We want to bid for reception robots in hospitals and town halls. They buy by tender, so the lowest offer that meets the sheet wins, and their own technicians look after the thing for years. Picture a wheeled robot with a head, two arms that wave and point, and a touchscreen on its chest, at least 14 inch. It greets people, takes check-ins and leads them to the right door. Plan on 300 a year.

It works indoors on dry floors, at 0.8 m/s or better when it leads someone. The tightest place is a 700 mm gap between barrier posts; it must get through and be able to turn round there. Ramps go up to 1 in 12, and it has to stay put on them with the power gone. Lift sills are up to 10 mm. Keep it under 1.7 m tall and under 50 kg, so two people can lift it into a van. Wheelchair users must reach everything on the screen, so no touch point above 1,220 mm. Each hand should manage a 0.2 kg leaflet pack. It must stop when its base touches an ankle from any side, stop before stairs, and have an emergency stop. The energy sheet allows 60 W on average; it has to last 8 hours and recharge itself overnight. The screen unit hangs on VESA 75, and a technician must be able to change the battery on site without tipping the robot over.

Build cost should stay near €5,000, with tooling spread over the first 600 robots. We assemble here and have a small workshop. Around us there are foundries, machinists, welders, sheet metal and tube shops, moulders and other plastics firms, rubber and composite people, board assemblers, printers and painters.

# The design

**Turning round between two posts**

The 700 mm gap sets the plan. To turn round in it, nothing may reach further than 350 mm from the turning centre, and I want about 60 mm for steering error. That gives a base about 555 wide and 490 long, turning about a point between its drive wheels. The furthest point, the rear of the bumper, is about 288 mm from there.

Two driven wheels on a common axis do this with two motors. Four driven omni wheels would also let it move sideways, which nobody asked for, and need twice the motors and drivers. Steering as on a car can't turn on the spot.

At the 50 kg limit, a 1 in 12 ramp pulls with 50 × 9.81 × 0.083 = 41 N. On 140 mm tyres that is 1.4 N m a wheel. A direct hub motor rated 4 N m covers it without a gearbox, and at 820 degrees a second it makes 1 m/s. The 2.5 N m spring-applied brake in each hub holds 2 × 2.5 / 0.07 = 71 N without power.

Four swivel casters and two omni wheels carry the rest. The base has three lobes, and the casters stand as far out in them as they can swivel. The omni wheels need no swivel room, so they stand at the very front. With eight wheels fixed to one stiff plate, a hollow in the floor would unload a drive wheel. So each drive wheel sits on its own milled trailing arm under a soft spring: 1.8 wire, ten coils, about 1.3 N/mm, pressed 40 mm to about 52 N. With the 2.9 kg wheel and the arm, a tyre bears with about 82 N. A 5 mm hollow costs only 6 or 7 N. The wheel can rise 10 mm and drop 17.

**Weight low, screen forward**

The chassis plate is 6.35 mm steel, because weight 70 mm above the floor is useful. The battery lies behind the axle: 5 kg at 115 mm more than balances a screen unit of perhaps 2.5 kg at 150 mm in front. Iron phosphate cells give 25.6 V × 20 Ah = 512 Wh, or 8.5 hours at 60 W. Computers, panel and sensors take about 45 W of that, which leaves 15 W for conversion loss, lights and movement.

Two 20 × 40 slotted extrusions rise from the plate to a bent steel shoulder beam. A welded frame would need a fixture and would fix every height. Here ribs, boards and screen brackets clamp wherever a slot nut is put, and the loom climbs between the uprights. Gussets tie them to the deck 85 mm above the plate, so a 50 N push at screen height, about 46 N m at the deck, becomes a couple of some 550 N there.

The screen's middle is 1,085 high and leans back 23 degrees. From 600 mm away its normal meets a height of 1,340, between a seated and a standing visitor's eyes. The top of the glass is at 1,183. A neck and head above that bring the robot to 1.5 m; more height would only make it easier to tip.

**Seeing floor and ankles**

A laser scanner looks out of a slot from 160 to 190 high round the front. Nothing may cross the slot, so the front skirt hangs from the column instead of standing on the base. Three cliff sensors look down through the same slot. The middle one meets the floor about 440 mm ahead of the omni wheels, the outer ones about 415. I estimate a stop from 1 m/s at 385 mm. That would leave only 30 at the outer ones, so the controller holds the speed to 0.8 m/s: even ballasted to 50 kg, the robot then stops on the level in at most 0.8² × 50 / 38 × 385 = 324, which leaves 91. Three more watch behind.

The bumper is the whole lower rim, on four rubber mounts. It floats 3 mm each way, until two posts stop it. One switch sits in each hollow between the lobes. In the worst direction, midway between two switches, 3 mm of float still moves a plunger 1.5 mm, and it trips at 0.5.

**Arms beside a wide screen**

With the arm level, its own weight of about 1.25 kg at mid-length takes 3.4 N m, and the leaflets 0.2 × 9.81 × 0.5 = 1.0. The shoulder needs 4.4 N m. A 1.6 N m gearmotor through 20 and 80 teeth gives 6 after losses. At the 12 N m peak the teeth carry 300 N; on module 1, 8 wide, that is about 117 MPa, easy for C45.

I could put the arm straight on the gearmotor, but its shaft would then take the overhang and leave no way for a cable. The gear pair lets a hollow shaft in two 6804 bearings carry the arm, with the elbow's lead through its 11 mm bore. With the arm 85 mm outside the outer bearing and 28 mm between bearings, that bearing sees about 58 N from the weight. The teeth add more: 320 N at peak, 21 mm outside it, makes some 560 N, still little for a 6804. The neck turns on the same layout. Elbows and nod use bus servos directly, each held on both sides by a bent fork.

The glass is 316 wide, so the bezel is 328, and the arms pass it with 25 mm, room for a finger. A 15.6 inch display would need a bezel of 370 and leave as little as 4 mm, a slit that pinches: 6 N m at 115 mm is 52 N, and twice that at peak. Arms set further out would leave the bumper's outline and hit door frames first. So I keep them inside and take a 14 inch display. It is a 16:10 one, 302 wide: with the 25 that the bezel adds to the picture that makes 327, where 16:9 would make 335. The drives also back off when their current rises.

**Shells at 300 a year**

The cost aim settles the large shells. A mould for one at, say, €40,000 adds €67 to each of 600 robots, and there are eight of them. I vacuum form them in 3 mm ABS over cheap tools; the skirt's two halves come from one draw. Forming gives no bosses, so printed blocks are bonded inside to take the screws. Front shells are screwed from behind and show no heads. Small shells of head and arms need bosses and close edges, and several are used twice per robot, so they are moulded. The bezel is routed from plate. Brackets are laser cut and bent from a few gauges, with clinch nuts.

**Assembly and service**

Chassis first: uprights, wheels, tray, deck, base shell, bumper. Then ribs and boards, the shoulder beam with its drives, the loom, arms, body shells, head and screen. Most leads leave the base through grommets or between the uprights. They pass the shoulders and the neck's turning joint through hollow shafts, and the wheel arms and the nod in slack loops. The battery comes out from behind once the rear skirt, two ribs and a strap are off.

**Check**

None of the changes below is in the model yet; ankles, stairs, tipping and pinching bar its release, and each need still missed bars a bid.

- 300 a year: processes chosen for it.
- 700 mm gap, turning: met with arms down, about 60 mm a side. The rim's facing takes its depth from that, so the turn is to be tested again with it.
- Height: met, 1.5 m. Mass: 38 kg estimated, to be weighed; ballast and the larger pack must stay within the 12 kg that are left.
- Touch height: met, 1,183 at the top of the glass. Screen: met, 14 inch. VESA 75: met.
- Speed: met, held to 0.8 m/s. Ramp: met; 41 N against 71 N of brake, and with 164 N of load on the tyres it takes a friction of 0.25.
- 10 mm sill: not met. I estimate 123 N of pull, a friction of 0.75. Few floors surely give that: stronger springs, to be worked out together with the ballast, must load the tyres more, and the sill is then to be tested.
- Waving and pointing: met ahead and upward, with 220 degrees at the shoulder and 110 at the elbow; to point aside, the robot turns.
- Leaflets: not met. The shoulder carries them. At the elbow they take 0.5 of 1.2 N m, which leaves 0.7 for the forearm; to be tested. The fingers are fixed and the palm stands on edge, so nothing holds the pack: each hand needs a clip. Its width and force have to be worked out for the longest pack, which turns in the jaws by its own weight, and the thumb must leave the pack room.
- Ankle touch: not met at speed. A straight push trips a switch from any side, but from 0.8 m/s the robot, once ballasted, still rolls on for up to 324 mm, and further down a ramp, so its distance sensors must have slowed it before. The rim also needs a soft facing that trips a switch early and can then yield further than the stop from that lower speed, to be worked out and tested.
- Stairs: to be tested on the level; the margin is about 91 mm at the outer sensors, with the ballast counted in. Down a ramp not met: the slope takes 41 of the brakes' 71 N, and 0.5 × 50 × 0.8² / 30 = 0.53 m is past the sensors' 415 mm. They must look further ahead, or the brakes be stronger.
- Emergency stop: met, on the back at 760 high. The arms have no brakes and sink slowly when it is pressed. A sinking arm can still press on a visitor's hand at the screen's edge with up to 4.4 / 0.115 = 38 N; whether the shoulders need brakes is open, and to be settled before release.
- 60 W on average: not shown. What losses, lights, wheel brakes and movement take of the 15 W left has to be measured over a working day.
- 8 hours at 60 W: met only with a new pack, so missed over the years; one that has lost more than 6 % falls short. The pack must grow to 25 Ah, and its bay too: less a fifth, 0.8 × 640 = 512 Wh. On its way out the present pack already rises to the lower edge of the power board, so bay, boards and leads have to be laid out again together. Recharging itself overnight: not met. The charge takes about 7 hours at 3 A, later 9, with the computers asleep, but the dock that it drives to is still to be designed.
- Battery change: met; to be tested again with the larger pack, which must still pass under the power board and its leads.
- Upkeep for years: not shown; the life of servos, gears and moving leads has to be worked out, and their exchange tried.
- Dry indoor use: met; nothing is sealed.
- Cost: not costed; parts, labour and a 600th of the tooling must be added up against €5,000 before we bid. Formed shells, direct wheel drive and common sheet gauges serve it.

Two weak spots remain. At screen height the robot tips before its brakes slip: I estimate that a steady sideways push of 30 N lifts a caster and one of 45 to 48 N overturns it. The narrow base is the price of the gap. It needs ballast on the chassis plate and a wider rear lobe, still within 288 mm of the turning centre, with its casters further apart. Both must make up for the stronger springs, which take load off the casters, and be tested for a leaning visitor. And below the shoulder the arm passes the chest's flank within about 10 mm: that slit can pinch, and is still to be checked for fingers. It falls short of the 25 kept at the screen, so the flank must be drawn in, with a soft guard where the shoulder's gears leave no room for that.

design.py (build123d, millimetres) builds the pieces and their assembly, and ends with product, the parts list, where each made piece names the folder of its shop programs. Part 1 of 4:

FILE: design.py
"""Wheeled reception robot with a chest screen. It faces -y; its left side is +x."""

import math
from contextlib import contextmanager
from functools import cache

from build123d import *


# ---------------------------------------------------------------- stock and walls
CHASSIS_T, PLATE, GUSSET_T, SHEET, THIN = 6.35, 4.76, 3.42, 2.28, 1.52
FORMED, MOULDED, PCB = 3, 2.5, 1.6
SEAM, BOND, LEAD_IN = 0.25, 0.15, 0.5  # half the gap between two shells; a glue line; the chamfer of a bore
CLEAR = {2.5: 2.9, 3: 3.4, 4: 4.5, 5: 5.5, 6: 6.6}
PITCH = {2.5: 0.45, 3: 0.5, 4: 0.7, 5: 0.8, 6: 1.0}
CLINCH, INSERT_D = {3: 4.2, 4: 5.4}, 4  # holes for self-clinching nuts, and for M3 heat-set inserts
PILOT_MOUTH = 2.5  # for 2.9 screws in plastic


# ---------------------------------------------------------------- skin
def row(z, half, front, back, n=2.0, x=0, y=0, lobes=0.0, dip=0, tilt=0):
    """A section: height, half width, depth in front and behind, fullness (2 is an ellipse), middle, three lobes, a saddle, and a tilt about its inner edge."""
    return (z, half, front, back, n, x, y, lobes, dip, tilt)


RIM_Z, BASE_Z, SLOT_Z, SKIRT_Z, KNEE_Z, WAIST_Z = 18, 46, 160, 190, 500, 830
ARM_X = 228
SKIN = {  # rows, sections in the loft, points round each
    "rim": ((row(RIM_Z, 254, 251, 227, y=24, lobes=0.16), row(32, 256, 253, 229, y=24, lobes=0.16), row(56, 258, 255, 231, y=24, lobes=0.16)), 4, 30),
    "base": ((row(35, 256, 253, 229, y=24, lobes=0.16), row(90, 251, 247, 223, y=24, lobes=0.155), row(135, 244, 239, 216, y=23, lobes=0.145), row(SLOT_Z, 239, 233, 211, y=22, lobes=0.135)), 5, 30),
    "skirt": ((row(150, 239, 234, 210, y=22, lobes=0.138), row(190, 226, 223, 202, y=20, lobes=0.125), row(260, 200, 199, 180, y=10, lobes=0.12), row(340, 166, 170, 147, y=-2, lobes=0.11),
               row(420, 130, 135, 115, y=-10, lobes=0.07), row(480, 109, 110, 99, y=-12, lobes=0.02), row(515, 103, 102, 95, y=-12)), 10, 30),
    "hip": ((row(485, 104, 116, 85), row(540, 110, 115, 89, 2.1), row(640, 133, 115, 103, 2.3), row(740, 148, 114, 112, 2.4), row(800, 140, 107, 107, 2.4), row(845, 129, 100, 98, 2.4)), 10, 24),
    "chest": ((row(815, 136, 104, 103, 2.4), row(870, 127, 98, 95, 2.4), row(940, 143, 104, 98, 2.9), row(1000, 163, 108, 104, 3.5), row(1070, 179, 104, 110, 4.1), row(1128, 184, 90, 109, 4.5),
               row(1168, 181, 78, 103, 4.5, dip=3), row(1189, 166, 71, 96, 3.9, dip=8), row(1201, 130, 60, 81, 3.1, dip=7), row(1210, 88, 48, 60, 2.4, dip=10), row(1208, 56, 37, 41, dip=5), row(1207, 26, 24, 24)), 28, 32),
    "head": ((row(1246, 36, 39, 35), row(1265, 56, 63, 54), row(1285, 73, 82, 70), row(1310, 89, 95, 89, 2.05), row(1345, 104, 104, 108, 2.15), row(1385, 110, 108, 117, 2.2),
              row(1420, 105, 105, 114, 2.2), row(1455, 90, 92, 98, 2.15), row(1482, 65, 67, 70), row(1498, 33, 34, 35), row(1503, 5, 5, 5)), 18, 20),
    "arm": ((row(950, 37, 37, 37, x=ARM_X), row(1000, 38, 40, 40, x=ARM_X), row(1045, 39, 43, 43, x=ARM_X), row(1070, 41, 45, 45, x=230, tilt=26), row(1078, 47, 47, 47, x=234, tilt=58),
             row(1080, 49, 48, 48, x=230, tilt=90)), 12, 16),
    "forearm": ((row(680, 20, 24, 24, x=ARM_X), row(740, 28, 30, 30, x=ARM_X), row(800, 34, 34, 34, x=ARM_X), row(850, 35, 35, 35, x=ARM_X), row(885, 35, 35, 35, x=ARM_X),
                 row(902, 30.5, 30.5, 30.5, x=ARM_X), row(913, 21, 21, 21, x=ARM_X), row(918, 11, 11, 11, x=ARM_X)), 20, 12),
    "palm": ((row(612, 9, 33, 33, 3.7, x=ARM_X), row(625, 12, 37, 37, 3.7, x=ARM_X), row(655, 15, 35, 34, 2.8, x=ARM_X), row(675, 18, 27, 27, x=ARM_X), row(689.5, 20, 24, 24, x=ARM_X)), 7, 16),
}
SLOT_END = 78
PORT_Y, PORT_Z, PORT_SIZE = 112, 192, (24, 22)
SONAR_Z, SONAR_D, SONAR_APART = 86, 18, 32
SONAR_PAIRS = ((0, -100, -90), (122, -46, -59), (122, -46, 4), (-122, -46, 239), (-122, -46, 176),  # from a point, toward a bearing
               (0, 140, 60), (0, 140, 120))
TRIM = ((4, 894), (105, 943), (175, 995))  # lower edge of the chest trim
TRIM_HIGH, TRIM_T, TRIM_END, TAPE = 25, 2, 14, 0.12
HATCH_HALF, HATCH_Z, HATCH_LAP = 62, (272, 402), 16
STOP_Z, SWITCH_Z, RELEASE_Z, STOP_D, SWITCH_D = 760, 690, 645, 22, 19  # so low that a push on the stop button lifts no caster
NUT_SEAT = {"switch": 0.25, "stop": 0.3, "socket": 0.25}  # a panel nut bears by its corners on the hollow of the shell
DOCK_X, DOCK_Z, RECEIVER_AT, RECEIVER_D = 30, 105, (20, 132), 12
SOCKET_X, SOCKET_D = -58, 8  # 5.5 x 2.1 socket for a cable charger, beside the dock receivers
GRILLE_RINGS, GRILLE_COUNT, GRILLE_HOLE = (94, 105, 116), 48, 3  # the vent round the neck
LAP_W, LAP_T, LAPS = 20, 3, {"skirt": (205, 485), "hip": (515, 815), "chest": (880, 1100)}  # strips behind the side seams

# ---------------------------------------------------------------- base
WHEEL_D, WHEEL_W, WHEEL_X, AXLE_D, AXLE_FLAT = 140, 42, 190, 15, 6.5
CHASSIS_Z = 66
FLOOR_Z = CHASSIS_Z + CHASSIS_T
DECK_TOP = SLOT_Z - FORMED
DECK_Z = DECK_TOP - PLATE
LOBES, LOBE_R = ((122, -46), (-122, -46), (0, 140)), 138


def both(*points):
    """Each point and its mirror image across the middle plane."""
    return [(side * x, *rest) for x, *rest in points for side in (1, -1)]


def corners(across, along):
    return both((across / 2, along / 2), (across / 2, -along / 2))


CASTERS, CASTER_D, CASTER_TRAIL, CASTER_HOLES = both((182, -123), (84, 199)), 50, 16, corners(38, 38)  # as far out in the lobes as they can swivel
OMNIS, OMNI_W, OMNI_PLATE, OMNI_HOLES = both((106, -162)), 26, (58, 28), corners(48, 18)  # omni wheels need no room to swivel, and so stand at the very front
POSTS, RIM_SPACERS, BASE_SCREWS = both((70, -145), (116, -34), (116, 34), (114, 158)), both((35, -148), (128, 135)), both((148, -72), (130, 120))
RIM_FLOAT, RIM_GAP, RIM_MOUNT, RIM_POST = 3, 1.5, 15, 30  # the rim is the bumper: it floats on rubber mounts, 15 across and high
RIM_STOPS, RIM_STOP_D, RIM_STOP_L = [(0, -115), (0, 210)], 19.05, 50  # posts in wide holes end its travel, and take the blow
RIM_STOP_HOLE, RIM_STOP_WELL, RIM_STOP_FOOT = round(RIM_STOP_D) + 2 * RIM_FLOAT, 11, 10.5
BUMPER_FROM, BUMPER_BEARINGS, BUMPER_POST = (0, 22), (-90, 30, 150), 25  # a switch feels the rim in each hollow between the lobes
BUMPER_SWITCH, BUMPER_HOLES, PLUNGER = (30, 16, 10), both((11, 0)), 23
CARRIER_X, CARRIER_W, CARRIER_H, CARRIER_SOLE, CARRIER_TAIL, CARRIER_R = 145, 25.4, 56, -16, 44, 5  # a trailing arm; sole and tail are measured from the axle
PIVOT_BAR, PIVOT_Y, PIVOT_D, PIVOT_EYE = 22.225, -80, 12, 13
BUMP, DROOP = 7, 12  # degrees: each wheel rises 10 and drops 17 by itself; the foot of a 10 degree slope takes 16
PIVOT_Z, PIVOT_SCREWS = CHASSIS_Z - PIVOT_BAR / 2, both((90, 0), (118, 0))
BUSH_D, BUSH_L, BUSH_FLANGE, END_PLAY, PIVOT_WASHER = 14, 12, (20, 1), 0.1, (5.3, 15, 1.2)
JOURNAL = [CARRIER_X + side * (CARRIER_W / 2 + BUSH_FLANGE[1] + END_PLAY) for side in (-1, 1)]
CARRIER_BAY = (129, -96, 38)  # inner, front and rear edge of the arm's gap in the chassis plate
NOTCH_X, NOTCH_W, GUARD_WALL, GUARD_LIP = 104, 36, 1.5, 5  # the motor's lead rises and falls in a notch of the plate, whose edge wears a rubber guard
MOTOR_LEAD, CLIP_AT, CLIP_POST, CLIP_REACH = 5, (82, -42), 25, 9  # it loops from the axle to a clip on a post
GUIDES, GUIDE_D, GUIDE_TIP = both((CARRIER_X, 0)), 15, 6
SPRING_D, SPRING_WIRE, SPRING_COILS, SPRING_FREE, SPRING_SEAT = 22, 1.8, 10, 98, 24  # 1.3 N/mm, 52 N: with its own weight a tyre presses with 82 N, and with 60 N at full droop
SPRING_FITTED = DECK_Z - WHEEL_D / 2 - SPRING_SEAT
BATTERY, BATTERY_Y, PAD = (180, 150, 135), 115, 2
STRAP_H = FLOOR_Z + THIN + BATTERY[2] + PAD - DECK_TOP
STRAP_HOLES = corners(208, 22)
DRIVER, DRIVER_Y = (130, 92, 31), -82
SCANNER_Y, SCANNER_D, SCANNER_DROP, SCANNER_POSTS, SCANNER_HOLES = -120, 76, 10, corners(96, 40), corners(40, 40)
CLIFF, REAR_CLIFF, REAR_CLIFF_Z = (24, 14, 14), (0, 255), CHASSIS_Z - 10  # the tail's sensor hangs under the grommet of its lead
CLIFF_TABS, CLIFF_DIP = ((0, -80, 0), (96, -80, 18), (-96, -80, -18)), 22  # place and turn; through the scanner's slot they see the floor 440 ahead of the omni wheels
CLIFF_TAB, CLIFF_UP, CLIFF_POST, CLIFF_POSTS = (48, 28), 18, 45, both((40, -62))
CORNER_BEARING, CORNER_OUT, CORNER_FOOT, CORNER_WINDOW = 35, 8, 25, 12  # over each rear caster one looks out through the shell, 120 behind the caster and 190 beside it
CORNER_SCREWS = both((18, -19))
RANGER, RANGER_X = (14, 20, 40), 152
LOOM_X, LOOM_HOLE, BUMPER_WAY = 112, 25, (-26, 8)

# ---------------------------------------------------------------- column
UPRIGHT_X, UPRIGHT, SLOT_APART = 47, (20, 40), 20
UPRIGHT_OUT, UPRIGHT_FACE = UPRIGHT_X + UPRIGHT[0] / 2, UPRIGHT[1] / 2
UPRIGHT_ENDS = corners(2 * UPRIGHT_X, SLOT_APART)
GUSSET, GUSSET_HOLE = 36, 24
RIBS = {"Skirt rib": ((235,), -140, 182), "Knee rib": ((470, 530), -92, 58), "Waist rib": ((800, 860), -78, 72), "Chest rib": ((975,), -86, 82),
        "Shoulder rib": ((1123,), -70, 82)}  # heights of the screws, reach in front and behind
SKIRT_RIB_SCREW, SKIRT_RIB_T, RIB_H = 13, GUSSET_T, 48
RIB_X = {-1: 30, 1: 44}  # screws of the front and of the back shells
BATTENS = {"Lower skirt": ("skirt", "Skirt rib", 0), "Upper skirt": ("skirt", "Knee rib", 0), "Lower hip": ("hip", "Knee rib", 1), "Upper hip": ("hip", "Waist rib", 0),
           "Lower chest": ("chest", "Waist rib", 1), "Upper chest": ("chest", "Chest rib", 0), "Shoulder": ("chest", "Shoulder rib", 0)}
TRAY_Z, TRAY, TRAY_HOLES = 354, (160, 192), corners(2 * UPRIGHT_X, 176)
NAVIGATOR, CONVERTER, CONTROLLER = (130, 88, 36), (50, 50, 22), (112, 50, 20)
LOW_BAY, HIGH_BAY, CONVERTER_X = -34, 48, 39
POWER_BAY, CONTROLLER_BAY = -14, 56  # the battery passes under the power board
PLUGS = {"battery": (-1, 32), "wheels": (-1, -14), "servos": (14, -13), "left shoulder": (26.5, -13), "right shoulder": (39, -13), "switch": (8, 16), "computers": (24, 15),
         "stop": (-26, 20), "control": (-26, 8), "monitor": (64, -2), "release": (19, 35), "dock": (55, 33), "charger": (58, 20)}  # on the power board
POWER_BOARD, POWER_HOLES, MAIN_FUSES = (140, 84), corners(130, 74), [(-22, 32), (-22, -19)]
FUSE_BOARD, FUSE_HOLES, FUSE_Y, BOARD_POST = (64, 48), corners(56, 40), -54, 10
FUSE_PLUGS = {"feed": (-10, -16), "bus": (13, -16), 1: (-16, 8), 2: (0, 8), 3: (16, 8)}
DEPTH_CAMERA, DEPTH_Y, DEPTH_Z, DEPTH_HOLES = (90, 25, 25), -88, 700, both((22.5, 0))  # it looks level out of the hip: at the stopping distance it sees from 470 to 930 high
DEPTH_BRACKET = (30, 40)  # reach past the middle, and height

# ---------------------------------------------------------------- joints
SHOULDER_Z, ELBOW_Z, WRIST_Z, NOD_Z = 1128, 885, 690, 1272
SWING = {1: 7, -1: 9}
SHOULDER_RANGE, ELBOW_RANGE, YAW, NOD, OVERRUN = (-40, 180), (0, 110), 85, 15, 5
BEAM_X, BEAM_Z, BEAM_W = 143, 1162, 100  # inner faces
JOINT = {"shoulder": dict(bore=20, seat=32, body=40, flange=56, bolts=48, groove=19, teeth=80, pinion=20, stop_r=31, stop_at=110, sweep=SHOULDER_RANGE[1] - SHOULDER_RANGE[0], hub=41 - SHEET),
         "neck": dict(bore=25, seat=37, body=45, flange=63, bolts=54, groove=23.9, teeth=68, pinion=34, stop_r=26, stop_at=180, sweep=2 * YAW, hub=56 - SHEET)}
BEARING_W, HOUSING_L, SPIGOT, HUB_D, PILOT_D, WAY_D = 7, 32, 3, 31, 15, 11
HUB_BOLTS = corners(16, 16)
MODULE, BACKLASH, GEAR_AT, GEAR_W, STOP_SLOT, STOP_DEPTH = 1, 0.12, 17, 8, 9.5, 5
SPACER_D, SPACER_BORE, SPACER_L = 15.875, 5.1, 11.5  # under the stop screw, whose head runs in the slot of the gear
MOTOR_D, MOTOR_L, MOTOR_BOLTS, MOTOR_SHAFT, SET_SCREW_AT = 36, 80, 28, 8, 11.5
KEY, KEY_L, KEY_AT, KEY_DEPTHS = 2, 14, 16, (1.2, 1)  # DIN 6885 for an 8 mm shaft: its depth in shaft and hub
SERVO_W, SERVO_H, SERVO_ENDS, HORN_AT, HORN_D, HORN_BOLTS = 28.5, 34, (-11.25, 35.25), 19, 20.5, 14
SERVO_HOLE, HORN_SEAT, HORN_PILOT, PINION_WELL = 2.6, HORN_D + 0.05, 1.5, (19.5, 3)  # close holes and a pilot keep the neck gears' centres within 0.2
SERVO_SIDE, SERVO_FACE = both((6, 8), (6, 30)), both((11, 14), (11, 32))
SHIM, HORN_SHIM, CASE_SHIM = 0.3, (17, 24), (20, 30)  # a fork is bent wide, and shims of 0.1 to 0.5 are picked to fill it
LINK_HALF, FORK_HALF = SERVO_W / 2 + SHIM, HORN_AT + SHIM  # inside the forks on a servo's case and on its horns
LINK_FOOT, WEB_FOOT = 3, 39  # the upper link's flanges and web end this far over the elbow's axis; the bent forearm passes under the web
STOP_TAB, STOP_LUG = (22, 9, 20), 17  # the elbow's stop: reach, tip and root height of a tab on the upper link, and reach of the forearm link's lug
YOKE_Z = BEAM_Z + GEAR_AT + GEAR_W + JOINT["neck"]["hub"]

# ---------------------------------------------------------------- arms
ARM_GAP_X, ARMHOLE_D = 187, 40
BAND_Z, BAND_H, ELBOW_R, TONGUE, BEAD = 939, 22, 35, 18.5, 0.6
ARM_SCREWS = {-1: (1092, 1002), 1: (1064, 986)}
FOREARM_SCREWS, HAND_SCREWS, TANG = (822, 785), (722, 704), 14
SCOOP_DROP, SCOOP_FALL = 28, 57  # the hollow of the elbow: its lip stays 25 from the upper arm at full bend
FINGERS = ((-26, 48), (-9, 53), (8.5, 49), (25.5, 40))  # place and length

# ---------------------------------------------------------------- neck and head
NECK_R, NECK_SEAM, BALL_R = 40, 1228, 48
COLLAR_POST, COLLAR_HOLES, SLEEVE_Y = 25, corners(63, 63), 27
COLLAR_Z = BEAM_Z + PLATE + COLLAR_POST
CROWN_SEAM = ((-150, 1406), (-100, 1439), (0, 1464), (150, 1458))
EYE = ((44, 1409), (27, 1396), (21, 1366), (28, 1343), (48, 1337), (69, 1344), (76, 1365), (66, 1395))
EYE_AT, EYE_FLOOR, PUPIL = (47, 1371), -69, (12.5, 24, 23)
NOSE_TIP, NOSE_R, NOSE_L, NOSE_LEAN = (0, -92.5, 1326), 11, 44, 10
MOUTH_Z, MOUTH_HALF = 1301, 21
EAR_Z, EAR_R, RING_R, DISC_R, EAR_X, EAR_SCREW = 1379, 62, 46, 35, 91.5, 18
RING_PLAY = 0.4  # for the scatter of three mouldings that nest
CAMERA_Z, CAMERA_HOLE, CAMERA_L = 1460, 16, 26
POD_FOOT, POD_R, POD_LEAN, POD_APEX, POD_SLOPE = (0, -98.5, 1442), 110, 10, 12.5, 38  # a three-cornered pod aims the camera at a face 1 m away
FRAME_Y, FRAME_TOP, GROMMET_D = -SERVO_W / 2, 1470, 14
HEAD_POSTS, FACE_POST, REAR_POST = both((42, 1318), (55, 1430)), 50, 80
CROWN_SCREWS, MIC_Y, MIC_HOLES = both((44, 20)), 12, both((15, 12))
MIC_RING, MIC_PORT = (56, 6, 30), 3  # circle, number and first bearing of the capsules; the port over each
MIC_H, MIC_DUCT, MIC_GASKET = 18, 6, 8  # a duct leads from each port down to a foam ring on its capsule
DUCT_Z = FRAME_TOP + MIC_H + PAD
EYE_BOARD, EYE_HOLES, EYE_POST, EAR_PLUG, EAR_BOARD_D = (144, 56), ((0, 20), (0, -20)), 40, 11, 86

# ---------------------------------------------------------------- screen: x across, y up its face, z toward the visitor
SCREEN_AT, SCREEN_LEAN = (0, -158, 1085), 23
SCREEN = Pos(SCREEN_AT) * Rot(90 - SCREEN_LEAN, 0, 0)
BEZEL_W, BEZEL_ENDS, BEZEL_T, HUMP = 328, (-113, 129), 14, ((100, 129), (84, 143))  # the arms pass it with 25, room for a finger
BROW, BROW_DROP = (115, 127), 2  # over the glass the bezel slopes back to the hump
GLASS, LCD, PANEL_Y, POCKET = (316, 208, 2), (309, 201, 5), 2, 10.5  # outline of a narrow-border 14 inch 16:10 module
BORDER, PICTURE = (322, 217, 1), (304, 191)  # the step that takes the frame, and the frame's window
WINDOWS = ((-35, 46, 11), (31, 12, 11))  # place, width, height
WINDOW_Y, CAMERA_BAR, CAMERA_POCKET, CAMERA_LID = 131, (130, 16, 7.5), (140, 48), (150, 53)
CAMERA_POCKET_Y = WINDOW_Y + 8.5 - CAMERA_POCKET[1] / 2
BOX, BOX_Y = (324, 180, 22), -11
BOX_BACK = -BEZEL_T - BOX[2]
RAIL, RAIL_L, SIDE_SCREWS, RAIL_SCREWS = 15.875, 164, (72, -72), (55, -55)
RAIL_X, RAIL_INSET = BOX[0] / 2 - THIN - SEAM - RAIL / 2, 4  # with room for the coat and the scatter of two bends
VESA = corners(75, 75)  # VESA 75
COMPUTER, COMPUTER_AT, SPEAKERS, FAN_AT = (60, 96, 15), (100, 38), both((108, -48)), (-110, 42)  # their nuts stay clear of the rails
BRACKET_Z, CHEST_WINDOW = (1015, 1045), (126, 998, 1114)


# ================================================================ shared shapes
UP, DOWN = (Align.CENTER, Align.CENTER, Align.MIN), (Align.CENTER, Align.CENTER, Align.MAX)
CUT, KEEP = Mode.SUBTRACT, Mode.INTERSECT


def evened(rows, count):
    """Rows at even steps on a smooth curve through the given ones."""
    steps = [math.hypot(b[0] - a[0] + b[9] - a[9], max(abs(v - u) for u, v in zip(a[1:4], b[1:4]))) for a, b in zip(rows, rows[1:])]
    rates = [[(v - u) / h for u, v in zip(a, b)] for a, b, h in zip(rows, rows[1:], steps)]
    slopes = [rates[0], *([(p * k + q * h) / (h + k) if p * q else 0 for p, q in zip(a, b)] for a, b, h, k in zip(rates, rates[1:], steps, steps[1:])), rates[-1]]
    out = []
    for i in range(count):
        s, k = i * sum(steps) / (count - 1), 0
        while k < len(steps) - 1 and s > steps[k]:
            s, k = s - steps[k], k + 1
        t, h = s / steps[k], steps[k]
        out.append([(1 + 2 * t) * (1 - t) ** 2 * a + t * (1 - t) ** 2 * h * p + t * t * (3 - 2 * t) * b + t * t * (t - 1) * h * q for a, b, p, q in zip(rows[k], rows[k + 1], slopes[k], slopes[k + 1])])
    return out


def on_section(section, angle):
    z, half, front, back, n, x, y, lobes, dip, tilt = section
    c, s = math.cos(angle), math.sin(angle)
    r = (0.3 + 0.7 * (abs(c) ** n + abs(s) ** n) ** (-1 / n)) * (1 - lobes * math.sin(3 * angle) + lobes / 15 * math.cos(6 * angle))
    depth, out = (back + front) / 2 + (back - front) / 2 * s, half * (1 + r * c)
    return Vector(x - half + out * math.cos(math.radians(tilt)), y + depth * r * s, z + out * math.sin(math.radians(tilt)) - dip * s * s)


@cache
def skin(name, wall=0.0):
    """A link's smooth outer body, or what lies a wall inside it. Its ends are flat."""
    rows, along, around = SKIN[name]
    sections, wires = evened(rows, 10 * (along - 1) + 1), []
    for i in range(0, len(sections), 10):
        below, here, above = sections[max(i - 1, 0)], sections[i], sections[min(i + 1, len(sections) - 1)]
        points = []
        for a in (2 * math.pi * k / around for k in range(around)):
            rise = on_section(above, a) - on_section(below, a)
            normal = (on_section(here, a + 0.01) - on_section(here, a - 0.01)).cross(rise).normalized()
            point = on_section(here, a) - normal * wall
            if here in (below, above):
                up = Vector(0, 0, 1).rotate(Axis.Y, -here[9])
                lean = normal.dot(up)
                point += rise * (wall * lean / rise.dot(up)) if abs(lean) < 0.85 else up * wall * (lean - round(lean))
            points.append(point)
        wires.append(Wire([Edge.make_spline(points, periodic=True, parameters=list(range(around + 1)))]))
    return Solid.make_loft(wires)


def spot(name, start, way, wall=0.0):
    """The place where a line from inside leaves a skin, with z along the normal there."""
    point, normal = max(skin(name, wall).find_intersection_points(Axis(start, way)), key=lambda hit: hit[0].dot(Vector(way)))
    return Plane(point, x_dir=Vector(0, 0, 1).cross(normal), z_dir=normal).location


def zone(x=(-400, 400), y=(-400, 400), z=(0, 1600)):
    (x0, x1), (y0, y1), (z0, z1) = sorted(x), sorted(y), sorted(z)
    return Solid.make_box(x1 - x0, y1 - y0, z1 - z0, Plane((x0, y0, z0)))


def facing(point, way):
    return Plane(point, z_dir=way).location


def ring_of(diameter, count=4, start=45):
    return [(diameter / 2 * math.cos(a), diameter / 2 * math.sin(a)) for a in (math.radians(start + 360 * k / count) for k in range(count))]


def outline(points, radius=0):
    """A closed outline, with its corners rounded."""
    if sum(a[0] * b[1] - a[1] * b[0] for a, b in zip(points, [*points[1:], points[0]])) < 0:
        points = points[::-1]
    with BuildSketch() as sketch:
        Polygon(*points, align=None)
        if radius:
            fillet(sketch.vertices(), radius)
    return sketch.sketch


def symmetric(points, radius=0):
    return outline([*points, *((-x, y) for x, y in reversed(points) if x)], radius)


def folded(points, t):
    """The section of a bent sheet that lies left of a line through the points. Its inner bend radius is one thickness."""
    line = [Vector(p) for p in points]
    lefts = [Vector(0, 0, 1).cross(b - a).normalized() for a, b in zip(line, line[1:])]
    other = [p + (a + b) * (t / (1 + a.dot(b))) for p, a, b in zip(line, [lefts[0], *lefts], [*lefts, lefts[-1]])]
    with BuildSketch() as sketch:
        add(outline([(p.X, p.Y) for p in line + other[::-1]]))
        for p, q, a, b in zip(line[1:], other[1:], lefts, lefts[1:]):
            inner, outer = (q, p) if a.cross(b).Z > 0 else (p, q)
            fillet(sketch.vertices().sort_by_distance(inner)[0], t)
            fillet(sketch.vertices().sort_by_distance(outer)[0], 2 * t)
    return sketch.sketch


def turned(profile):
    """A body of revolution about z, from its (radius, height) outline."""
    with BuildPart() as part:
        revolve(Plane.XZ * outline(profile), Axis.Z)
    return part.part


def tube(inner, outer, z0, z1):
    return turned([(inner / 2, z0), (outer / 2, z0), (outer / 2, z1), (inner / 2, z1)])


def drills(points, d, plane=Plane.XY, span=(-300, 300)):
    """Holes square to a plane."""
    return [Solid.make_cylinder(d / 2, span[1] - span[0], Plane(plane.from_local_coords((x, y, span[0])), z_dir=plane.z_dir)) for x, y in points]


def shifted(points, x=0, y=0):
    return [(u + x, v + y) for u, v in points]


def boss(point, way, d, length, draft=1.0):
    """A moulded boss or core pin that grows from its tip."""
    return Solid.make_cone(d / 2, d / 2 + length * math.tan(math.radians(draft)), length, Plane(point, z_dir=way))


def core_pin(mouth, way, d, depth):
    """A moulded hole that narrows from its mouth."""
    return Solid.make_cone(d / 2, d / 2 - depth * math.tan(math.radians(0.6)), depth, Plane(mouth, z_dir=way))


def hollowed(body, room):
    with BuildPart() as part:
        add(body)
        add(room, mode=CUT)
    return part.part


def other_hand(piece):
    with BuildPart() as part:
        add(piece.mirror(Plane.YZ))
    return part.part


def ears(size):
    """Screw holes of a flanged case."""
    return corners(size[0] + 12, size[1] - 16) if size[1] > 60 else both((size[0] / 2 + 6, 0))


# ================================================================ formed shells
def sonar_places():
    places = []
    for x, y, bearing in SONAR_PAIRS:
        way = Vector(1, 0, 0).rotate(Axis.Z, bearing)
        places += [spot("base", Vector(x, y, SONAR_Z) + way.cross(Vector(0, 0, k * SONAR_APART / 2)), way) for k in (1, -1)]
    return places


def dock_places():
    return [spot("base", (x, 100, z), (0, 1, 0)) for x, z in both((DOCK_X, DOCK_Z))]


def receiver_places():
    return [spot("base", (x, 100, z), (0, 1, 0)) for x, z in both(RECEIVER_AT)]


def socket_place():
    return spot("base", (SOCKET_X, 100, RECEIVER_AT[1]), (0, 1, 0))


def corner_places():
    """On the chassis plate over the rear casters, with -y outward."""
    return [Pos(x, y, FLOOR_Z) * Rot(0, 0, math.copysign(90 + CORNER_BEARING, x)) * Pos(0, -CORNER_OUT) for x, y in CASTERS[2:]]


CORNER_SEAT = Rot(90 + CLIFF_DIP, 0, 0) * Pos(0, CLIFF_UP, SHEET)  # on a corner bracket, with z along the sensor's line of sight


def corner_windows():
    return [spot("base", sight.origin, sight.z_dir) for sight in (Plane(place * CORNER_SEAT) for place in corner_places())]


def bumper_places():
    """Under the chassis plate, with z down and y along each switch's plunger."""
    start, places = Vector(*BUMPER_FROM, CHASSIS_Z - BUMPER_POST - BUMPER_SWITCH[2] / 2), []
    for bearing in BUMPER_BEARINGS:
        way = Vector(1, 0, 0).rotate(Axis.Z, bearing)
        at = spot("rim", start, way, FORMED).position - way * (PLUNGER + SEAM)
        places.append(Plane((at.X, at.Y, CHASSIS_Z), x_dir=way.rotate(Axis.Z, 90), z_dir=(0, 0, -1)).location)
    return places


def holes_at(places, points):
    """Where the holes of placed pieces lie, seen from above."""
    return [tuple((place * Pos(point)).position)[:2] for place in places for point in points]


def hatch_places():
    inset = HATCH_LAP / 2
    return [spot("skirt", (x, 0, z), (0, 1, 0)) for x, z in both((HATCH_HALF - inset - 2, HATCH_Z[0] + inset - 2), (HATCH_HALF - inset - 2, HATCH_Z[1] - inset - 2))]


def stop_place():
    return spot("hip", (0, 0, STOP_Z), (0, 1, 0))


def switch_places():
    """The power switch and the brake release button."""
    return [spot("hip", (0, 0, z), (0, 1, 0)) for z in (SWITCH_Z, RELEASE_Z)]


def rim_body(wall=0.0):
    with BuildPart() as part:
        add(skin("rim", wall))
        if wall:
            add(zone(z=(0, RIM_Z + wall)), mode=CUT)
        fillet(part.faces().sort_by(Axis.Z)[0].edges(), 2 * FORMED - wall)
    return part.part


def rim_openings():
    room = RIM_FLOAT + 1
    with BuildSketch() as sketch:  # wheels, casters and the rear cliff sensor
        with Locations(both((WHEEL_X, 0))):
            RectangleRounded(WHEEL_W + 2 * room, WHEEL_D - room, 8)
        with Locations(CASTERS):
            Circle(CASTER_D / 2 + CASTER_TRAIL + room)
        with Locations(OMNIS):
            RectangleRounded(OMNI_W + 6 + 2 * room, CASTER_D + 2 * room, 8)
        with Locations(REAR_CLIFF):
            Circle(9)
    return sketch.sketch


def make_rim():
    with BuildPart() as part:
        add(rim_body() & zone(z=(0, BASE_Z + SEAM - RIM_GAP)))
        add(rim_body(FORMED), mode=CUT)
        extrude(rim_openings(), RIM_Z + FORMED + 1, mode=CUT)
        add(drills(RIM_SPACERS, CLEAR[4]) + drills(RIM_STOPS, RIM_STOP_HOLE), mode=CUT)
    return part.part


def base_body(wall=0.0):
    with BuildPart() as part:
        add(skin("base", wall))
        if wall:
            add(zone(z=(SLOT_Z - wall, KNEE_Z)), mode=CUT)
        fillet(part.faces().sort_by(Axis.Z)[-1].edges(), 2 * FORMED - wall)
    return part.part


def base_opening():
    front, half, wing, rear = SCANNER_Y - SCANNER_D / 2 - 3, BATTERY[0] / 2 + 8, 48, BATTERY_Y + BATTERY[1] / 2
    return symmetric([(82, front), (82, -wing), (CARRIER_X + 12, -wing), (CARRIER_X + 12, wing), (half + 17, wing), (half + 17, BATTERY_Y + 24), (half, BATTERY_Y + 36), (half, rear + 6), (40, rear + 34)], 10)


def make_base_shell():
    with BuildPart() as part:
        add(base_body() & zone(z=(BASE_Z + SEAM, KNEE_Z)))
        add(base_body(FORMED), mode=CUT)
        extrude(Plane.XY.offset(SLOT_Z) * base_opening(), FORMED + 1, both=True, mode=CUT)
        add(drills(BASE_SCREWS, CLEAR[4]) + drills(POSTS[-2:], 11), mode=CUT)
        with Locations(sonar_places()):
            Cylinder(SONAR_D / 2, 16, mode=CUT)
        with Locations(dock_places()):
            Cylinder(CLEAR[5] / 2, 16, mode=CUT)
        with Locations(receiver_places()):
            Cylinder(RECEIVER_D / 2, 16, mode=CUT)
        with Locations(corner_windows()):
            Cylinder(CORNER_WINDOW / 2, 16, mode=CUT)
        with Locations(socket_place()):
            Cylinder(SOCKET_D / 2, 16, mode=CUT)
    return part.part


def half_shell(name, side, z0, z1):
    """The front (-1) or back (1) half of a formed shell."""
    return hollowed(skin(name) & zone(y=(side * SEAM, side * 400), z=(z0 + SEAM, z1 - SEAM)), skin(name, FORMED))


def make_skirt_front():
    return half_shell("skirt", -1, SKIRT_Z, KNEE_Z)


def hatch_opening():
    return symmetric([(HATCH_HALF - HATCH_LAP, HATCH_Z[0] + HATCH_LAP), (HATCH_HALF - HATCH_LAP, HATCH_Z[1] - HATCH_LAP)], 10)


def skirt_side_openings():
    with BuildSketch() as sketch:  # the end of the scanner's slot, and the port behind it
        with Locations((0, SLOT_Z)):
            RectangleRounded(2 * SLOT_END, 2 * (SKIRT_Z + SEAM - SLOT_Z), 10)
        with Locations((PORT_Y, PORT_Z)):
            RectangleRounded(*PORT_SIZE, 5)
    return sketch.sketch


def make_skirt_back():
    with BuildPart() as part:
        add(half_shell("skirt", 1, SLOT_Z, KNEE_Z))
        add(drills(batten_screws("skirt"), 10, Plane.XZ), mode=CUT)
        extrude(Plane.YZ.offset(-300) * skirt_side_openings(), 600, mode=CUT)
        extrude(Plane.XZ * hatch_opening(), -300, mode=CUT)
        with Locations(hatch_places()):
            Cylinder(INSERT_D / 2, 12, mode=CUT)
    return part.part


def make_hatch():
    with BuildPart() as part:
        add(skin("skirt", -2 - BOND) & zone((-HATCH_HALF, HATCH_HALF), (20, 400), HATCH_Z))
        add(skin("skirt", -BOND), mode=CUT)
        with Locations(hatch_places()):
            Cylinder(CLEAR[3] / 2, 12, mode=CUT)
    return part.part


def depth_window():
    return rounded(DEPTH_CAMERA, 12.5, y=DEPTH_Z, more=3)


def make_hip_front():
    with BuildPart() as part:
        add(half_shell("hip", -1, KNEE_Z, WAIST_Z))
        extrude(Plane.XZ * depth_window(), 300, mode=CUT)
    return part.part


def make_hip_back():
    with BuildPart() as part:
        add(half_shell("hip", 1, KNEE_Z, WAIST_Z))
        add(drills(batten_screws("hip"), 10, Plane.XZ), mode=CUT)
        with Locations(switch_places()):
            Cylinder(SWITCH_D / 2, 16, mode=CUT)
        with Locations(stop_place()):
            Cylinder(STOP_D / 2, 16, mode=CUT)
    return part.part


def grille_holes(side):
    """Staggered rings of holes, on the front (-1) or back (1) half."""
    rings = [ring_of(d, GRILLE_COUNT, 180 / GRILLE_COUNT * (k + 1)) for k, d in enumerate(GRILLE_RINGS)]
    return [(x, y) for ring in rings for x, y in ring if y * side > GRILLE_HOLE]


def chest_half(side):
    with BuildPart() as part:
        add(half_shell("chest", side, WAIST_Z, NOD_Z))
        add(drills([(0, 0)], 2 * NECK_R + 2, span=(BEAM_Z, NOD_Z)) + drills(grille_holes(side), GRILLE_HOLE, span=(BEAM_Z, NOD_Z)), mode=CUT)
        add(drills([(0, SHOULDER_Z)], ARMHOLE_D, Plane.YZ), mode=CUT)
    return part.part


def chest_window():
    return symmetric([(CHEST_WINDOW[0] / 2, z) for z in CHEST_WINDOW[1:]], 6)


def make_chest_front():
    with BuildPart() as part:
        add(chest_half(-1))
        extrude(Plane.XZ * chest_window(), 300, mode=CUT)
    return part.part


def make_chest_back():
    with BuildPart() as part:
        add(chest_half(1))
        add(drills(batten_screws("chest"), 10, Plane.XZ), mode=CUT)
    return part.part


@cache
def chest_trim_body():
    with BuildPart() as part:
        extrude(Plane.XZ.offset(TRIM_END) * symmetric([*TRIM, *shifted(TRIM[::-1], y=TRIM_HIGH)]), 100, taper=0.6)
        add(skin("chest", -TAPE - TRIM_T), mode=KEEP)
    return part.part


def make_chest_trim():
    return hollowed(chest_trim_body(), skin("chest", -TAPE))


def batten_screws(name):
    return both(*((RIB_X[1], RIBS[rib][0][level]) for shell, rib, level in BATTENS.values() if shell == name))


def make_batten(name, side):
    """A block bonded inside a shell, which takes the screws of a pair of ribs"""
    shell, rib, level = BATTENS[name]
    z, reach, half = RIBS[rib][0][level], RIBS[rib][1 if side < 0 else 2], RIB_X[side] + 9
    seat = Plane((0, reach, z), x_dir=(1, 0, 0), z_dir=(0, side, 0))
    with BuildPart() as part:
        add(zone((-half, half), (reach, side * 300), (z - 8, z + 8)))
        add(skin(shell, FORMED + BOND), mode=KEEP)
        if side < 0:
            add(drills(both((RIB_X[side], 0)), 3.1, seat, (0, 12)), mode=CUT)
        else:
            add(drills(both((RIB_X[side], 0)), CLEAR[4], seat), mode=CUT)
            add(drills(both((RIB_X[side], 0)), 9, seat, (5, 80)), mode=CUT)
    return part.part


LAP_PLANE = Plane.ZX


def make_lap(name, side=1):
    """A strip bonded behind the side edge of a front shell. The back shell closes over it"""
    foot, head = (Vector(spot(name, (0, SEAM, z), (side, 0, 0)).position.X, 0, z) for z in LAPS[name])
    chord = Plane(foot, x_dir=(0, 1, 0), z_dir=head - foot).location
    with BuildPart() as part:
        add(LAP_PLANE.to_local_coords(skin(name, FORMED + BOND / 2) & chord * zone((-LAP_W / 2, LAP_W / 2), (-40, 40), (0, (head - foot).length))))
        add(LAP_PLANE.to_local_coords(skin(name, FORMED + LAP_T)), mode=CUT)
    return part.part


# ================================================================ head
def under_crown(gap):
    """All that lies under the crown's seam."""
    front, brow, top, back = shifted(CROWN_SEAM, y=gap)
    with BuildPart() as part:
        with BuildSketch(Plane.YZ):
            with BuildLine():
                ThreePointArc(front, brow, top)
                Polyline(top, back, (back[0], NECK_SEAM), (front[0], NECK_SEAM), front)
            make_face()
        extrude(amount=150, both=True)
    return part.part


def head_openings():
    return drills([(0, EAR_Z)], 2 * EAR_R, Plane.YZ) + drills([(0, 0)], 2 * BALL_R + 0.6, span=(BEAM_Z, NOD_Z + 3))


def head_half(side):
    with BuildPart() as part:
        add(skin("head") & zone(y=(side * SEAM / 2, side * 400)))
        add(under_crown(-SEAM), mode=KEEP)
        add(head_openings(), mode=CUT)
    return part.part


def eye_socket(inset, floor):
    """The left eye's outline, narrowing into the head."""
    wires = []
    for y in (-115, floor):
        spokes = [Vector(x - EYE_AT[0], 0, z - EYE_AT[1]) for x, z in EYE]
        wires.append(Wire([Edge.make_spline([Vector(EYE_AT[0], y, EYE_AT[1]) + s - s.normalized() * (inset + (y + 90) * 0.08) for s in spokes], periodic=True, parameters=list(range(len(EYE) + 1)))]))
    return Solid.make_loft(wires, ruled=True)


def nose(wall=0.0):
    r = NOSE_R - wall
    with BuildPart() as part:
        with BuildSketch(Plane.YZ):
            with BuildLine():
                tip = CenterArc((0, 0), r, -90, 100)
                Polyline(tip @ 1, (r - 7.6, NOSE_L), (0, NOSE_L), tip @ 0)
            make_face()
        revolve(axis=Axis.Z)
    return Pos(NOSE_TIP) * Rot(NOSE_LEAN, 0, 0) * part.part


def mouth(depth=3, wall=0):
    with BuildPart() as part:
        with BuildSketch(Plane.XZ.offset(60)) as smile:
            with BuildLine():
                lips = [ThreePointArc((-MOUTH_HALF - wall, MOUTH_Z + end), (0, MOUTH_Z - sag), (MOUTH_HALF + wall, MOUTH_Z + end)) for sag, end in ((3 - wall, wall), (9 + wall, -wall / 2))]
                for end in (0, 1) if wall else ():
                    Line(lips[0] @ end, lips[1] @ end)
            make_face()
            fillet(smile.vertices(), 0.8)
        extrude(amount=50)
        add(skin("head", depth + wall), mode=CUT)
    return part.part


@cache
def face_body():
    with BuildPart() as part:
        add(head_half(-1))
        add(nose())
        add(mouth(), mode=CUT)
        socket = eye_socket(0, EYE_FLOOR + 6)
        add([socket, socket.mirror(Plane.YZ)], mode=CUT)
    return part.part


@cache
def face_room():
    seat = FRAME_Y - SHEET - FACE_POST
    with BuildPart() as part:
        add(skin("head", MOULDED))
        add(nose(MOULDED))
        add(mouth(wall=2), mode=CUT)
        for x, z in HEAD_POSTS:  # bosses for inserts
            add(facing((x, seat, z), (0, -1, 0)) * turned([(2, 0), (4, 0), (4.4, 36), (1.6, 36), (2, 4)]), mode=CUT)
    return part.part


def make_face_shell():
    return hollowed(face_body(), face_room())


def screw_well(x, y, z):
    """The well and hole of a screw that is put in from behind, and draws its boss against y."""
    return [boss((x, y + MOULDED, z), (0, 1, 0), 6.6, 50), *drills([(x, z)], CLEAR[3], Plane.XZ, (-y - MOULDED - 1, -y))]


def well_boss(x, y, z):
    return boss((x, y, z), (0, 1, 0), 10.4, 55)


@cache
def rear_head_body():
    with BuildPart() as part:
        add(head_half(1))
        for x, z in HEAD_POSTS:
            add(screw_well(x, FRAME_Y + REAR_POST, z), mode=CUT)
    return part.part


@cache
def rear_head_room():
    return hollowed(skin("head", MOULDED), [well_boss(x, FRAME_Y + REAR_POST, z) for x, z in HEAD_POSTS])


def make_rear_head():
    return hollowed(rear_head_body(), rear_head_room())


POD = Pos(POD_FOOT) * Rot(-POD_LEAN, 0, 0)


def camera_place():
    return POD * Pos(0, 0, (CAMERA_Z - POD_FOOT[2]) / math.cos(math.radians(POD_LEAN))) * Rot(90, 0, 0)


def camera_pod(wall=0.0):
    """A gable with a round ridge and a curved front, which grows out of the forehead."""
    r, slope, half = POD_APEX - wall, math.radians(POD_SLOPE), 50
    ridge = r / math.cos(slope)
    with BuildPart() as part:
        with BuildSketch(Plane(camera_place().position, x_dir=(1, 0, 0), z_dir=(0, -1, 0))) as gable:
            add(symmetric([(0, ridge), (half, ridge - half * math.tan(slope))]))
            fillet(gable.vertices().sort_by(Axis.Y)[-1], r)
        extrude(amount=45, both=True)
        add(POD * Pos(0, POD_R, -40) * Solid.make_cylinder(POD_R - wall, 100), mode=KEEP)
    return part.part


MICROPHONES = shifted(ring_of(*MIC_RING), y=MIC_Y)


def ducts(d):
    return [boss((x, y, DUCT_Z), (0, 0, 1), d, 15, 0.6) for x, y in MICROPHONES]


@cache
def crown_body():
    with BuildPart() as part:
        add(skin("head"))
        add(camera_pod())
        add(under_crown(SEAM), mode=CUT)
        add(ducts(MIC_PORT), mode=CUT)  # microphone ports
    return part.part


@cache
def crown_room():
    with BuildPart() as part:
        add(skin("head", MOULDED))
        add(camera_pod(MOULDED))
        add([boss((x, y, FRAME_TOP), (0, 0, 1), 6, 35) for x, y in CROWN_SCREWS], mode=CUT)
        add(ducts(MIC_DUCT), mode=CUT)
        add([core_pin((x, y, FRAME_TOP), (0, 0, 1), PILOT_MOUTH, 18) for x, y in CROWN_SCREWS])
    return part.part


def make_crown():
    with BuildPart() as part:
        add(hollowed(crown_body(), crown_room()))
        with Locations(camera_place()):
            Cylinder(CAMERA_HOLE / 2, 12, mode=CUT)
    return part.part


CAMERA_BEZEL = [(6, -7), (CAMERA_HOLE / 2 - 0.5, -7), (CAMERA_HOLE / 2 - 0.05, -6.5), (CAMERA_HOLE / 2 - 0.05, 0), (9.5, 0), (9.5, 0.7), (9, 1.2), (6, 1.2)]


def make_camera_bezel():
    return turned(CAMERA_BEZEL)


def make_eye_cup():
    with BuildPart() as part:
        add(eye_socket(0.1, EYE_FLOOR + 1.5))
        add(skin("head", 0.3), mode=KEEP)
        add(eye_socket(1.6, EYE_FLOOR), mode=CUT)
    return part.part


def make_pupil():
    with BuildPart() as part:
        for angle in (0, 25, 50, 78):
            with BuildSketch(Plane.XY.offset(PUPIL[2] * math.sin(math.radians(angle)))):
                Ellipse(PUPIL[0] * math.cos(math.radians(angle)), PUPIL[1] * math.cos(math.radians(angle)))
        loft()
    return part.part


def make_ear_cover():
    rim = EAR_R - 0.3
    with BuildPart() as part:
        with BuildSketch(Plane.XZ):
            with BuildLine():
                Polyline((RING_R + 1.2, 13), (RING_R + 0.1, 13), (RING_R + 0.1, 11), (RING_R - 1.6, 11), (RING_R - 1.9, MOULDED), (12, MOULDED), (12, 0), (RING_R + 0.4, 0), (RING_R + 1.6, 9.8))
                RadiusArc((RING_R + 1.6, 9.8), (rim - 2.5, 2.6), 38)
                Polyline((rim - 2.5, 2.6), (rim - 2.2, -6), (rim, -6), (rim - 0.2, 4))
                RadiusArc((rim - 0.2, 4), (RING_R + 1.2, 13), -40)
            make_face()
        revolve(axis=Axis.Z)
        add(drills(both((EAR_SCREW, 0)), 7, span=(MOULDED, MOULDED + 2)))
        add(drills(both((EAR_SCREW, 0)), CLEAR[3]), mode=CUT)
    return part.part


def make_ear_ring():
    outer, inner = RING_R - RING_PLAY, DISC_R + RING_PLAY
    return turned([(DISC_R - 3, 11), (outer, 11), (outer, 13.4), (outer - 1, 14), (inner, 15), (inner, 12.6), (DISC_R - 3, 12.6)])


def make_ear_disc():
    with BuildPart() as part:
        with BuildSketch(Plane.XZ):
            with BuildLine():
                Polyline((DISC_R - 2.6, 13.4), (DISC_R - 2.6, 12.6), (DISC_R - 0.1, 12.6), (DISC_R - 0.1, 15.4))
                TangentArc((0, 19), (DISC_R - 0.1, 15.4), tangent=(1, 0))
                TangentArc((0, 16.6), (DISC_R - 2.6, 13.4), tangent=(1, 0))
                Line((0, 16.6), (0, 19))
            make_face()
        revolve(axis=Axis.Z)
        for foot in both((EAR_SCREW, 0, MOULDED + 2 + PCB)):
            add(boss(foot, (0, 0, 1), 5.8, 10.4))
            add(core_pin(foot, (0, 0, 1), PILOT_MOUTH, 9.6), mode=CUT)
    return part.part


def make_neck_collar():
    high = NECK_SEAM - 0.4 - COLLAR_Z
    with BuildPart() as part:
        add(turned([(NECK_R - 2, 0), (49, 0), (49, MOULDED), (NECK_R + 0.5, MOULDED), (NECK_R - 0.1, high), (NECK_R - 2.6, high)]))
        add(drills(COLLAR_HOLES, CLEAR[3]), mode=CUT)
    return part.part


def make_neck_sleeve():
    """Its origin is the middle of the ball on which the head nods."""
    seam, web, waist = NECK_SEAM + 0.4 - NOD_Z, YOKE_Z + SHEET - NOD_Z, -math.sqrt(BALL_R**2 - (NECK_R + 0.2) ** 2)
    with BuildPart() as part:
        with BuildSketch(Plane.XZ):
            with BuildLine():
                Polyline((NECK_R - 2.2, waist + 1.5), (NECK_R - 2.4, web + MOULDED), (0, web + MOULDED), (0, web), (NECK_R - 2.7, web), (NECK_R - 2.4, seam), (NECK_R - 0.1, seam), (NECK_R + 0.2, waist))
                RadiusArc((NECK_R + 0.2, waist), (BALL_R, 0), -BALL_R)
                Line((BALL_R, 0), (BALL_R - MOULDED, 0))
                RadiusArc((BALL_R - MOULDED, 0), (NECK_R - 2.2, waist + 1.5), BALL_R - MOULDED)
            make_face()
        revolve(axis=Axis.Z)
        with BuildSketch(Plane.XY.offset(web)):  # passes over the yoke
            RectangleRounded(52, 44, 8)
            with Locations((0, SLEEVE_Y), (0, -SLEEVE_Y)):
                Circle(CLEAR[3] / 2)
        extrude(amount=MOULDED, mode=CUT)
    return part.part


# ================================================================ arm shells, drawn for the left arm
def pilot_boss(z, y):
    """A boss of a front shell whose face lies at y, with a gusset to each side."""
    gusset = Solid.make_loft([Wire.make_rect(wide, thick, Plane((ARM_X, y - depth, z), (1, 0, 0), (0, -1, 0))) for wide, thick, depth in ((4, 1, 1), (34, 1.9, 48))], ruled=True)
    return boss((ARM_X, y, z), (0, -1, 0), 6, 50, 0.6) + gusset

@cache
def upper_arm_body(side):
    with BuildPart() as part:
        add(skin("arm") & zone((ARM_GAP_X, 400), (side * SEAM / 2, side * 400), (BAND_Z + BAND_H + SEAM, NOD_Z)))
        for z in ARM_SCREWS[1] if side > 0 else ():
            add(screw_well(ARM_X, LINK_HALF + SHEET, z), mode=CUT)
    return part.part


def front_room(name, seats):
    with BuildPart() as part:
        add(skin(name, MOULDED))
        add([pilot_boss(z, -y) for z, y in seats], mode=CUT)
        for z, y in seats:
            wall = -spot(name, (ARM_X, 0, z), (0, -1, 0), MOULDED).position.Y
            add(core_pin((ARM_X, -y, z), (0, -1, 0), PILOT_MOUTH, min(wall - y - 0.5, 22)))
    return part.part


def back_room(name, seats):
    return hollowed(skin(name, MOULDED), [well_boss(ARM_X, y, z) for z, y in seats])


@cache
def upper_arm_room(side):
    return (back_room if side > 0 else front_room)("arm", [(z, LINK_HALF + SHEET) for z in ARM_SCREWS[side]])


@cache
def make_upper_arm(side):
    return hollowed(upper_arm_body(side), upper_arm_room(side))


def make_arm_band():
    rib = Plane.XZ * outline([(ELBOW_R + 0.05, 0), (ELBOW_R + 1, 0), (ELBOW_R + 1, BAND_H), (ELBOW_R + 0.25, BAND_H)])
    with BuildPart() as part:
        add(turned([(ELBOW_R + 0.45, 0), (ELBOW_R + 2, 0), (ELBOW_R + 2.8, BAND_H), (ELBOW_R + 0.7, BAND_H)]))
        for angle in range(27, 360, 60):  # ribs centre it on the elbow covers and catch on their bead
            revolve(rib.rotate(Axis.Z, angle), Axis.Z, 6)
    return part.part


def elbow_shape(wall):
    """The back half of a ball-ended tube, narrowed to a tongue between the forearm's cheeks. Its origin is on the elbow's axis."""
    r, top = ELBOW_R - wall, BAND_Z + BAND_H - ELBOW_Z + wall
    bead = [] if wall else shifted([(0, -3.2), (BEAD, -1), (BEAD, -0.6), (0, -0.05)], r, BAND_Z - ELBOW_Z)  # the band snaps over it
    with BuildPart() as part:
        with BuildSketch(Plane.XZ):
            with BuildLine():
                CenterArc((0, 0), r, -90, 90)
                Polyline((r, 0), *bead, (r, top), (0, top), (0, -r))
            make_face()
        revolve(axis=Axis.Z)
        add(zone(y=(SEAM / 2 - wall, 50), z=(-50, 100)), mode=KEEP)
        flank = Pos(TONGUE - wall, 0, 0) * Rot(0, 0, 1) * (Plane.YZ * outline([(-11, -50), (44, -50), (44, 48.5 + wall), (-11, 28.5 + wall)]))
        relief = Solid.extrude(flank.face(), (30, 0, 0))
        add([relief, relief.mirror(Plane.YZ)], mode=CUT)
    return part.part


COVER_SCREW_Z = BAND_Z + BAND_H / 2


def link_way():
    """Room for the servo and the upper link in the elbow cover."""
    with BuildPart() as part:
        extrude(Plane.XY.offset(-14).rotated((1, 0, 0)) * symmetric([(24, -1), (23, LINK_HALF + 5.5)]), 60)
    return part.part


def elbow_cover_body():
    return hollowed(elbow_shape(0), [*screw_well(0, LINK_HALF + SHEET, COVER_SCREW_Z - ELBOW_Z), link_way()])


def elbow_cover_room():
    return hollowed(elbow_shape(2), well_boss(0, LINK_HALF + SHEET, COVER_SCREW_Z - ELBOW_Z))


def make_elbow_cover():
    return hollowed(elbow_cover_body(), elbow_cover_room())


FOREARM_SEATS = [*((z, SHEET / 2) for z in FOREARM_SCREWS), *((z, TANG / 2) for z in HAND_SCREWS)]


def clevis(side, drop, angle, half=TONGUE + 1):
    """The gap between the forearm's cheeks. Its floor starts a drop under the elbow's axis and falls outward."""
    with BuildPart() as part:
        for y in (-5, 45):
            wide, floor = half + y / 50, ELBOW_Z - drop - y * math.tan(math.radians(angle))
            with BuildSketch(Plane.XZ.offset(-side * y)):
                add(outline([(ARM_X - wide, floor), (ARM_X + wide, floor), (ARM_X + wide, BAND_Z), (ARM_X - wide, BAND_Z)]))
        loft(ruled=True)
    return part.part


@cache
def forearm_body(side):
    with BuildPart() as part:
        add(skin("forearm") & zone(y=(side * SEAM / 2, side * 400), z=(WRIST_Z, BAND_Z)))
        add(clevis(side, ELBOW_R + 4, ELBOW_RANGE[1] - 90 if side < 0 else 3), mode=CUT)
        if side < 0:
            add(clevis(side, SCOOP_DROP, SCOOP_FALL), mode=CUT)
        for z, y in FOREARM_SEATS if side > 0 else ():
            add(screw_well(ARM_X, y, z), mode=CUT)
    return part.part


@cache
def forearm_room(side):
    if side > 0:
        return back_room("forearm", FOREARM_SEATS)
    floor = clevis(side, SCOOP_DROP + MOULDED / math.cos(math.radians(SCOOP_FALL)), SCOOP_FALL, TONGUE - 0.5)  # a wall closes the hollow
    return hollowed(front_room("forearm", FOREARM_SEATS), floor)


def make_forearm(side):
    return hollowed(forearm_body(side), forearm_room(side))


def finger(root, length, spread, r):
    """Two segments that curl toward the palm, with a knuckle between them."""
    with BuildPart() as part:
        at = Vector(root)
        for curl, share, radius in ((4, 0.55, r), (22, 0.45, r - 0.7)):
            way = Vector(0, 0, -1).rotate(Axis.Y, curl).rotate(Axis.X, spread)
            add(Solid.make_cone(radius, radius - 0.6, length * share, Plane(at, z_dir=way)))
            at += way * length * share
            with Locations(facing(at, way)):
                Sphere(radius - 0.2)
    return part.part


@cache
def make_hand():
    with BuildPart() as part:
        add(skin("palm"))
        for y, length in FINGERS:
            add(finger((ARM_X, y * 0.94, 620), length, y / 8, 7.2))
        add(finger((ARM_X - 2, -20, 662), 52, -42, 8.5))
        add(zone((ARM_X - 12, ARM_X + 12), (0.1 - TANG / 2, TANG / 2 - 0.1), (WRIST_Z - 5, HAND_SCREWS[0] + 8)))
        add(drills([(ARM_X, z) for z in HAND_SCREWS], CLEAR[3], Plane.XZ), mode=CUT)
    return part.part


# ================================================================ screen
def bezel_outline(more=0):
    return symmetric([(BEZEL_W / 2 + more, BEZEL_ENDS[0] - more), (BEZEL_W / 2 + more, BEZEL_ENDS[1]), *HUMP], 9)


def rounded(size, radius, x=0, y=0, more=0):
    with BuildSketch() as sketch:
        with Locations((x, y)):
            RectangleRounded(size[0] + more, size[1] + more, radius)
    return sketch.sketch


def bezel_front_pockets():
    """Outline and depth: the frame, the glass, the display, the way for its cables, the camera windows."""
    return [(rounded(BORDER, 5.5, y=PANEL_Y), BORDER[2]), (rounded(GLASS, 5.5, y=PANEL_Y, more=1), GLASS[2] + BORDER[2]), (rounded(LCD, 3.5, y=PANEL_Y, more=2), POCKET),
            (rounded((80, 36), 6, y=20), BEZEL_T), *((rounded(size, 3.5, x, WINDOW_Y), 5) for x, *size in WINDOWS)]


def bezel_back_pockets():
    return [(rounded(CAMERA_LID, 5.5, y=CAMERA_POCKET_Y - 1), 2), (rounded(CAMERA_POCKET, 5, y=CAMERA_POCKET_Y), 2 + CAMERA_BAR[2])]


RAIL_HOLES = both(*((RAIL_X - RAIL_INSET, BOX_Y + y) for y in RAIL_SCREWS))
BEZEL_EDGE = 2


def brow():
    """What is left under the bezel's sloping brow and the round edge of its hump."""
    with BuildPart() as part:
        extrude(Plane.XY.offset(-BEZEL_T) * bezel_outline(15), BEZEL_T - BROW_DROP)
        fillet(part.edges().group_by(Axis.Z)[-1], BEZEL_EDGE)
        extrude(Plane.YZ * outline([(BEZEL_ENDS[0] - 5, -BROW_DROP), (BROW[1], -BROW_DROP), (BROW[0], 0), (BEZEL_ENDS[0] - 5, 0)]), BEZEL_W / 2 + 3, both=True)
    return part.part


def make_bezel():
    with BuildPart() as part:
        extrude(bezel_outline(), -BEZEL_T)
        fillet(part.edges().group_by(Axis.Z)[-1], BEZEL_EDGE)
        add(brow(), mode=KEEP)
        for shape, depth in bezel_front_pockets():
            extrude(shape, -depth, mode=CUT)
        for shape, depth in bezel_back_pockets():
            extrude(Plane.XY.offset(-BEZEL_T) * shape, depth, mode=CUT)
        add(drills(RAIL_HOLES, CLEAR[3]), mode=CUT)
    return part.part


def make_screen_frame():
    with BuildPart() as part:
        extrude(rounded(BORDER, 5.5, y=PANEL_Y, more=-2 * SEAM), BORDER[2])
        extrude(rounded(PICTURE, 1), BORDER[2], mode=CUT)
    return part.part


def make_camera_lid():
    with BuildPart() as part:
        extrude(rounded(CAMERA_LID, 5.5, more=-0.5), 2)
    return part.part


def make_screen_rail():
    with BuildPart() as part:
        Box(RAIL, RAIL_L, RAIL)
        add(drills([(-RAIL_INSET, y) for y in RAIL_SCREWS], 3), mode=CUT)
        add(drills([(y, 0) for y in SIDE_SCREWS], 3, Plane.YZ), mode=CUT)
    return part.part


FAN_HOLES, SPEAKER_HOLES = corners(32, 32), both((30, 0))
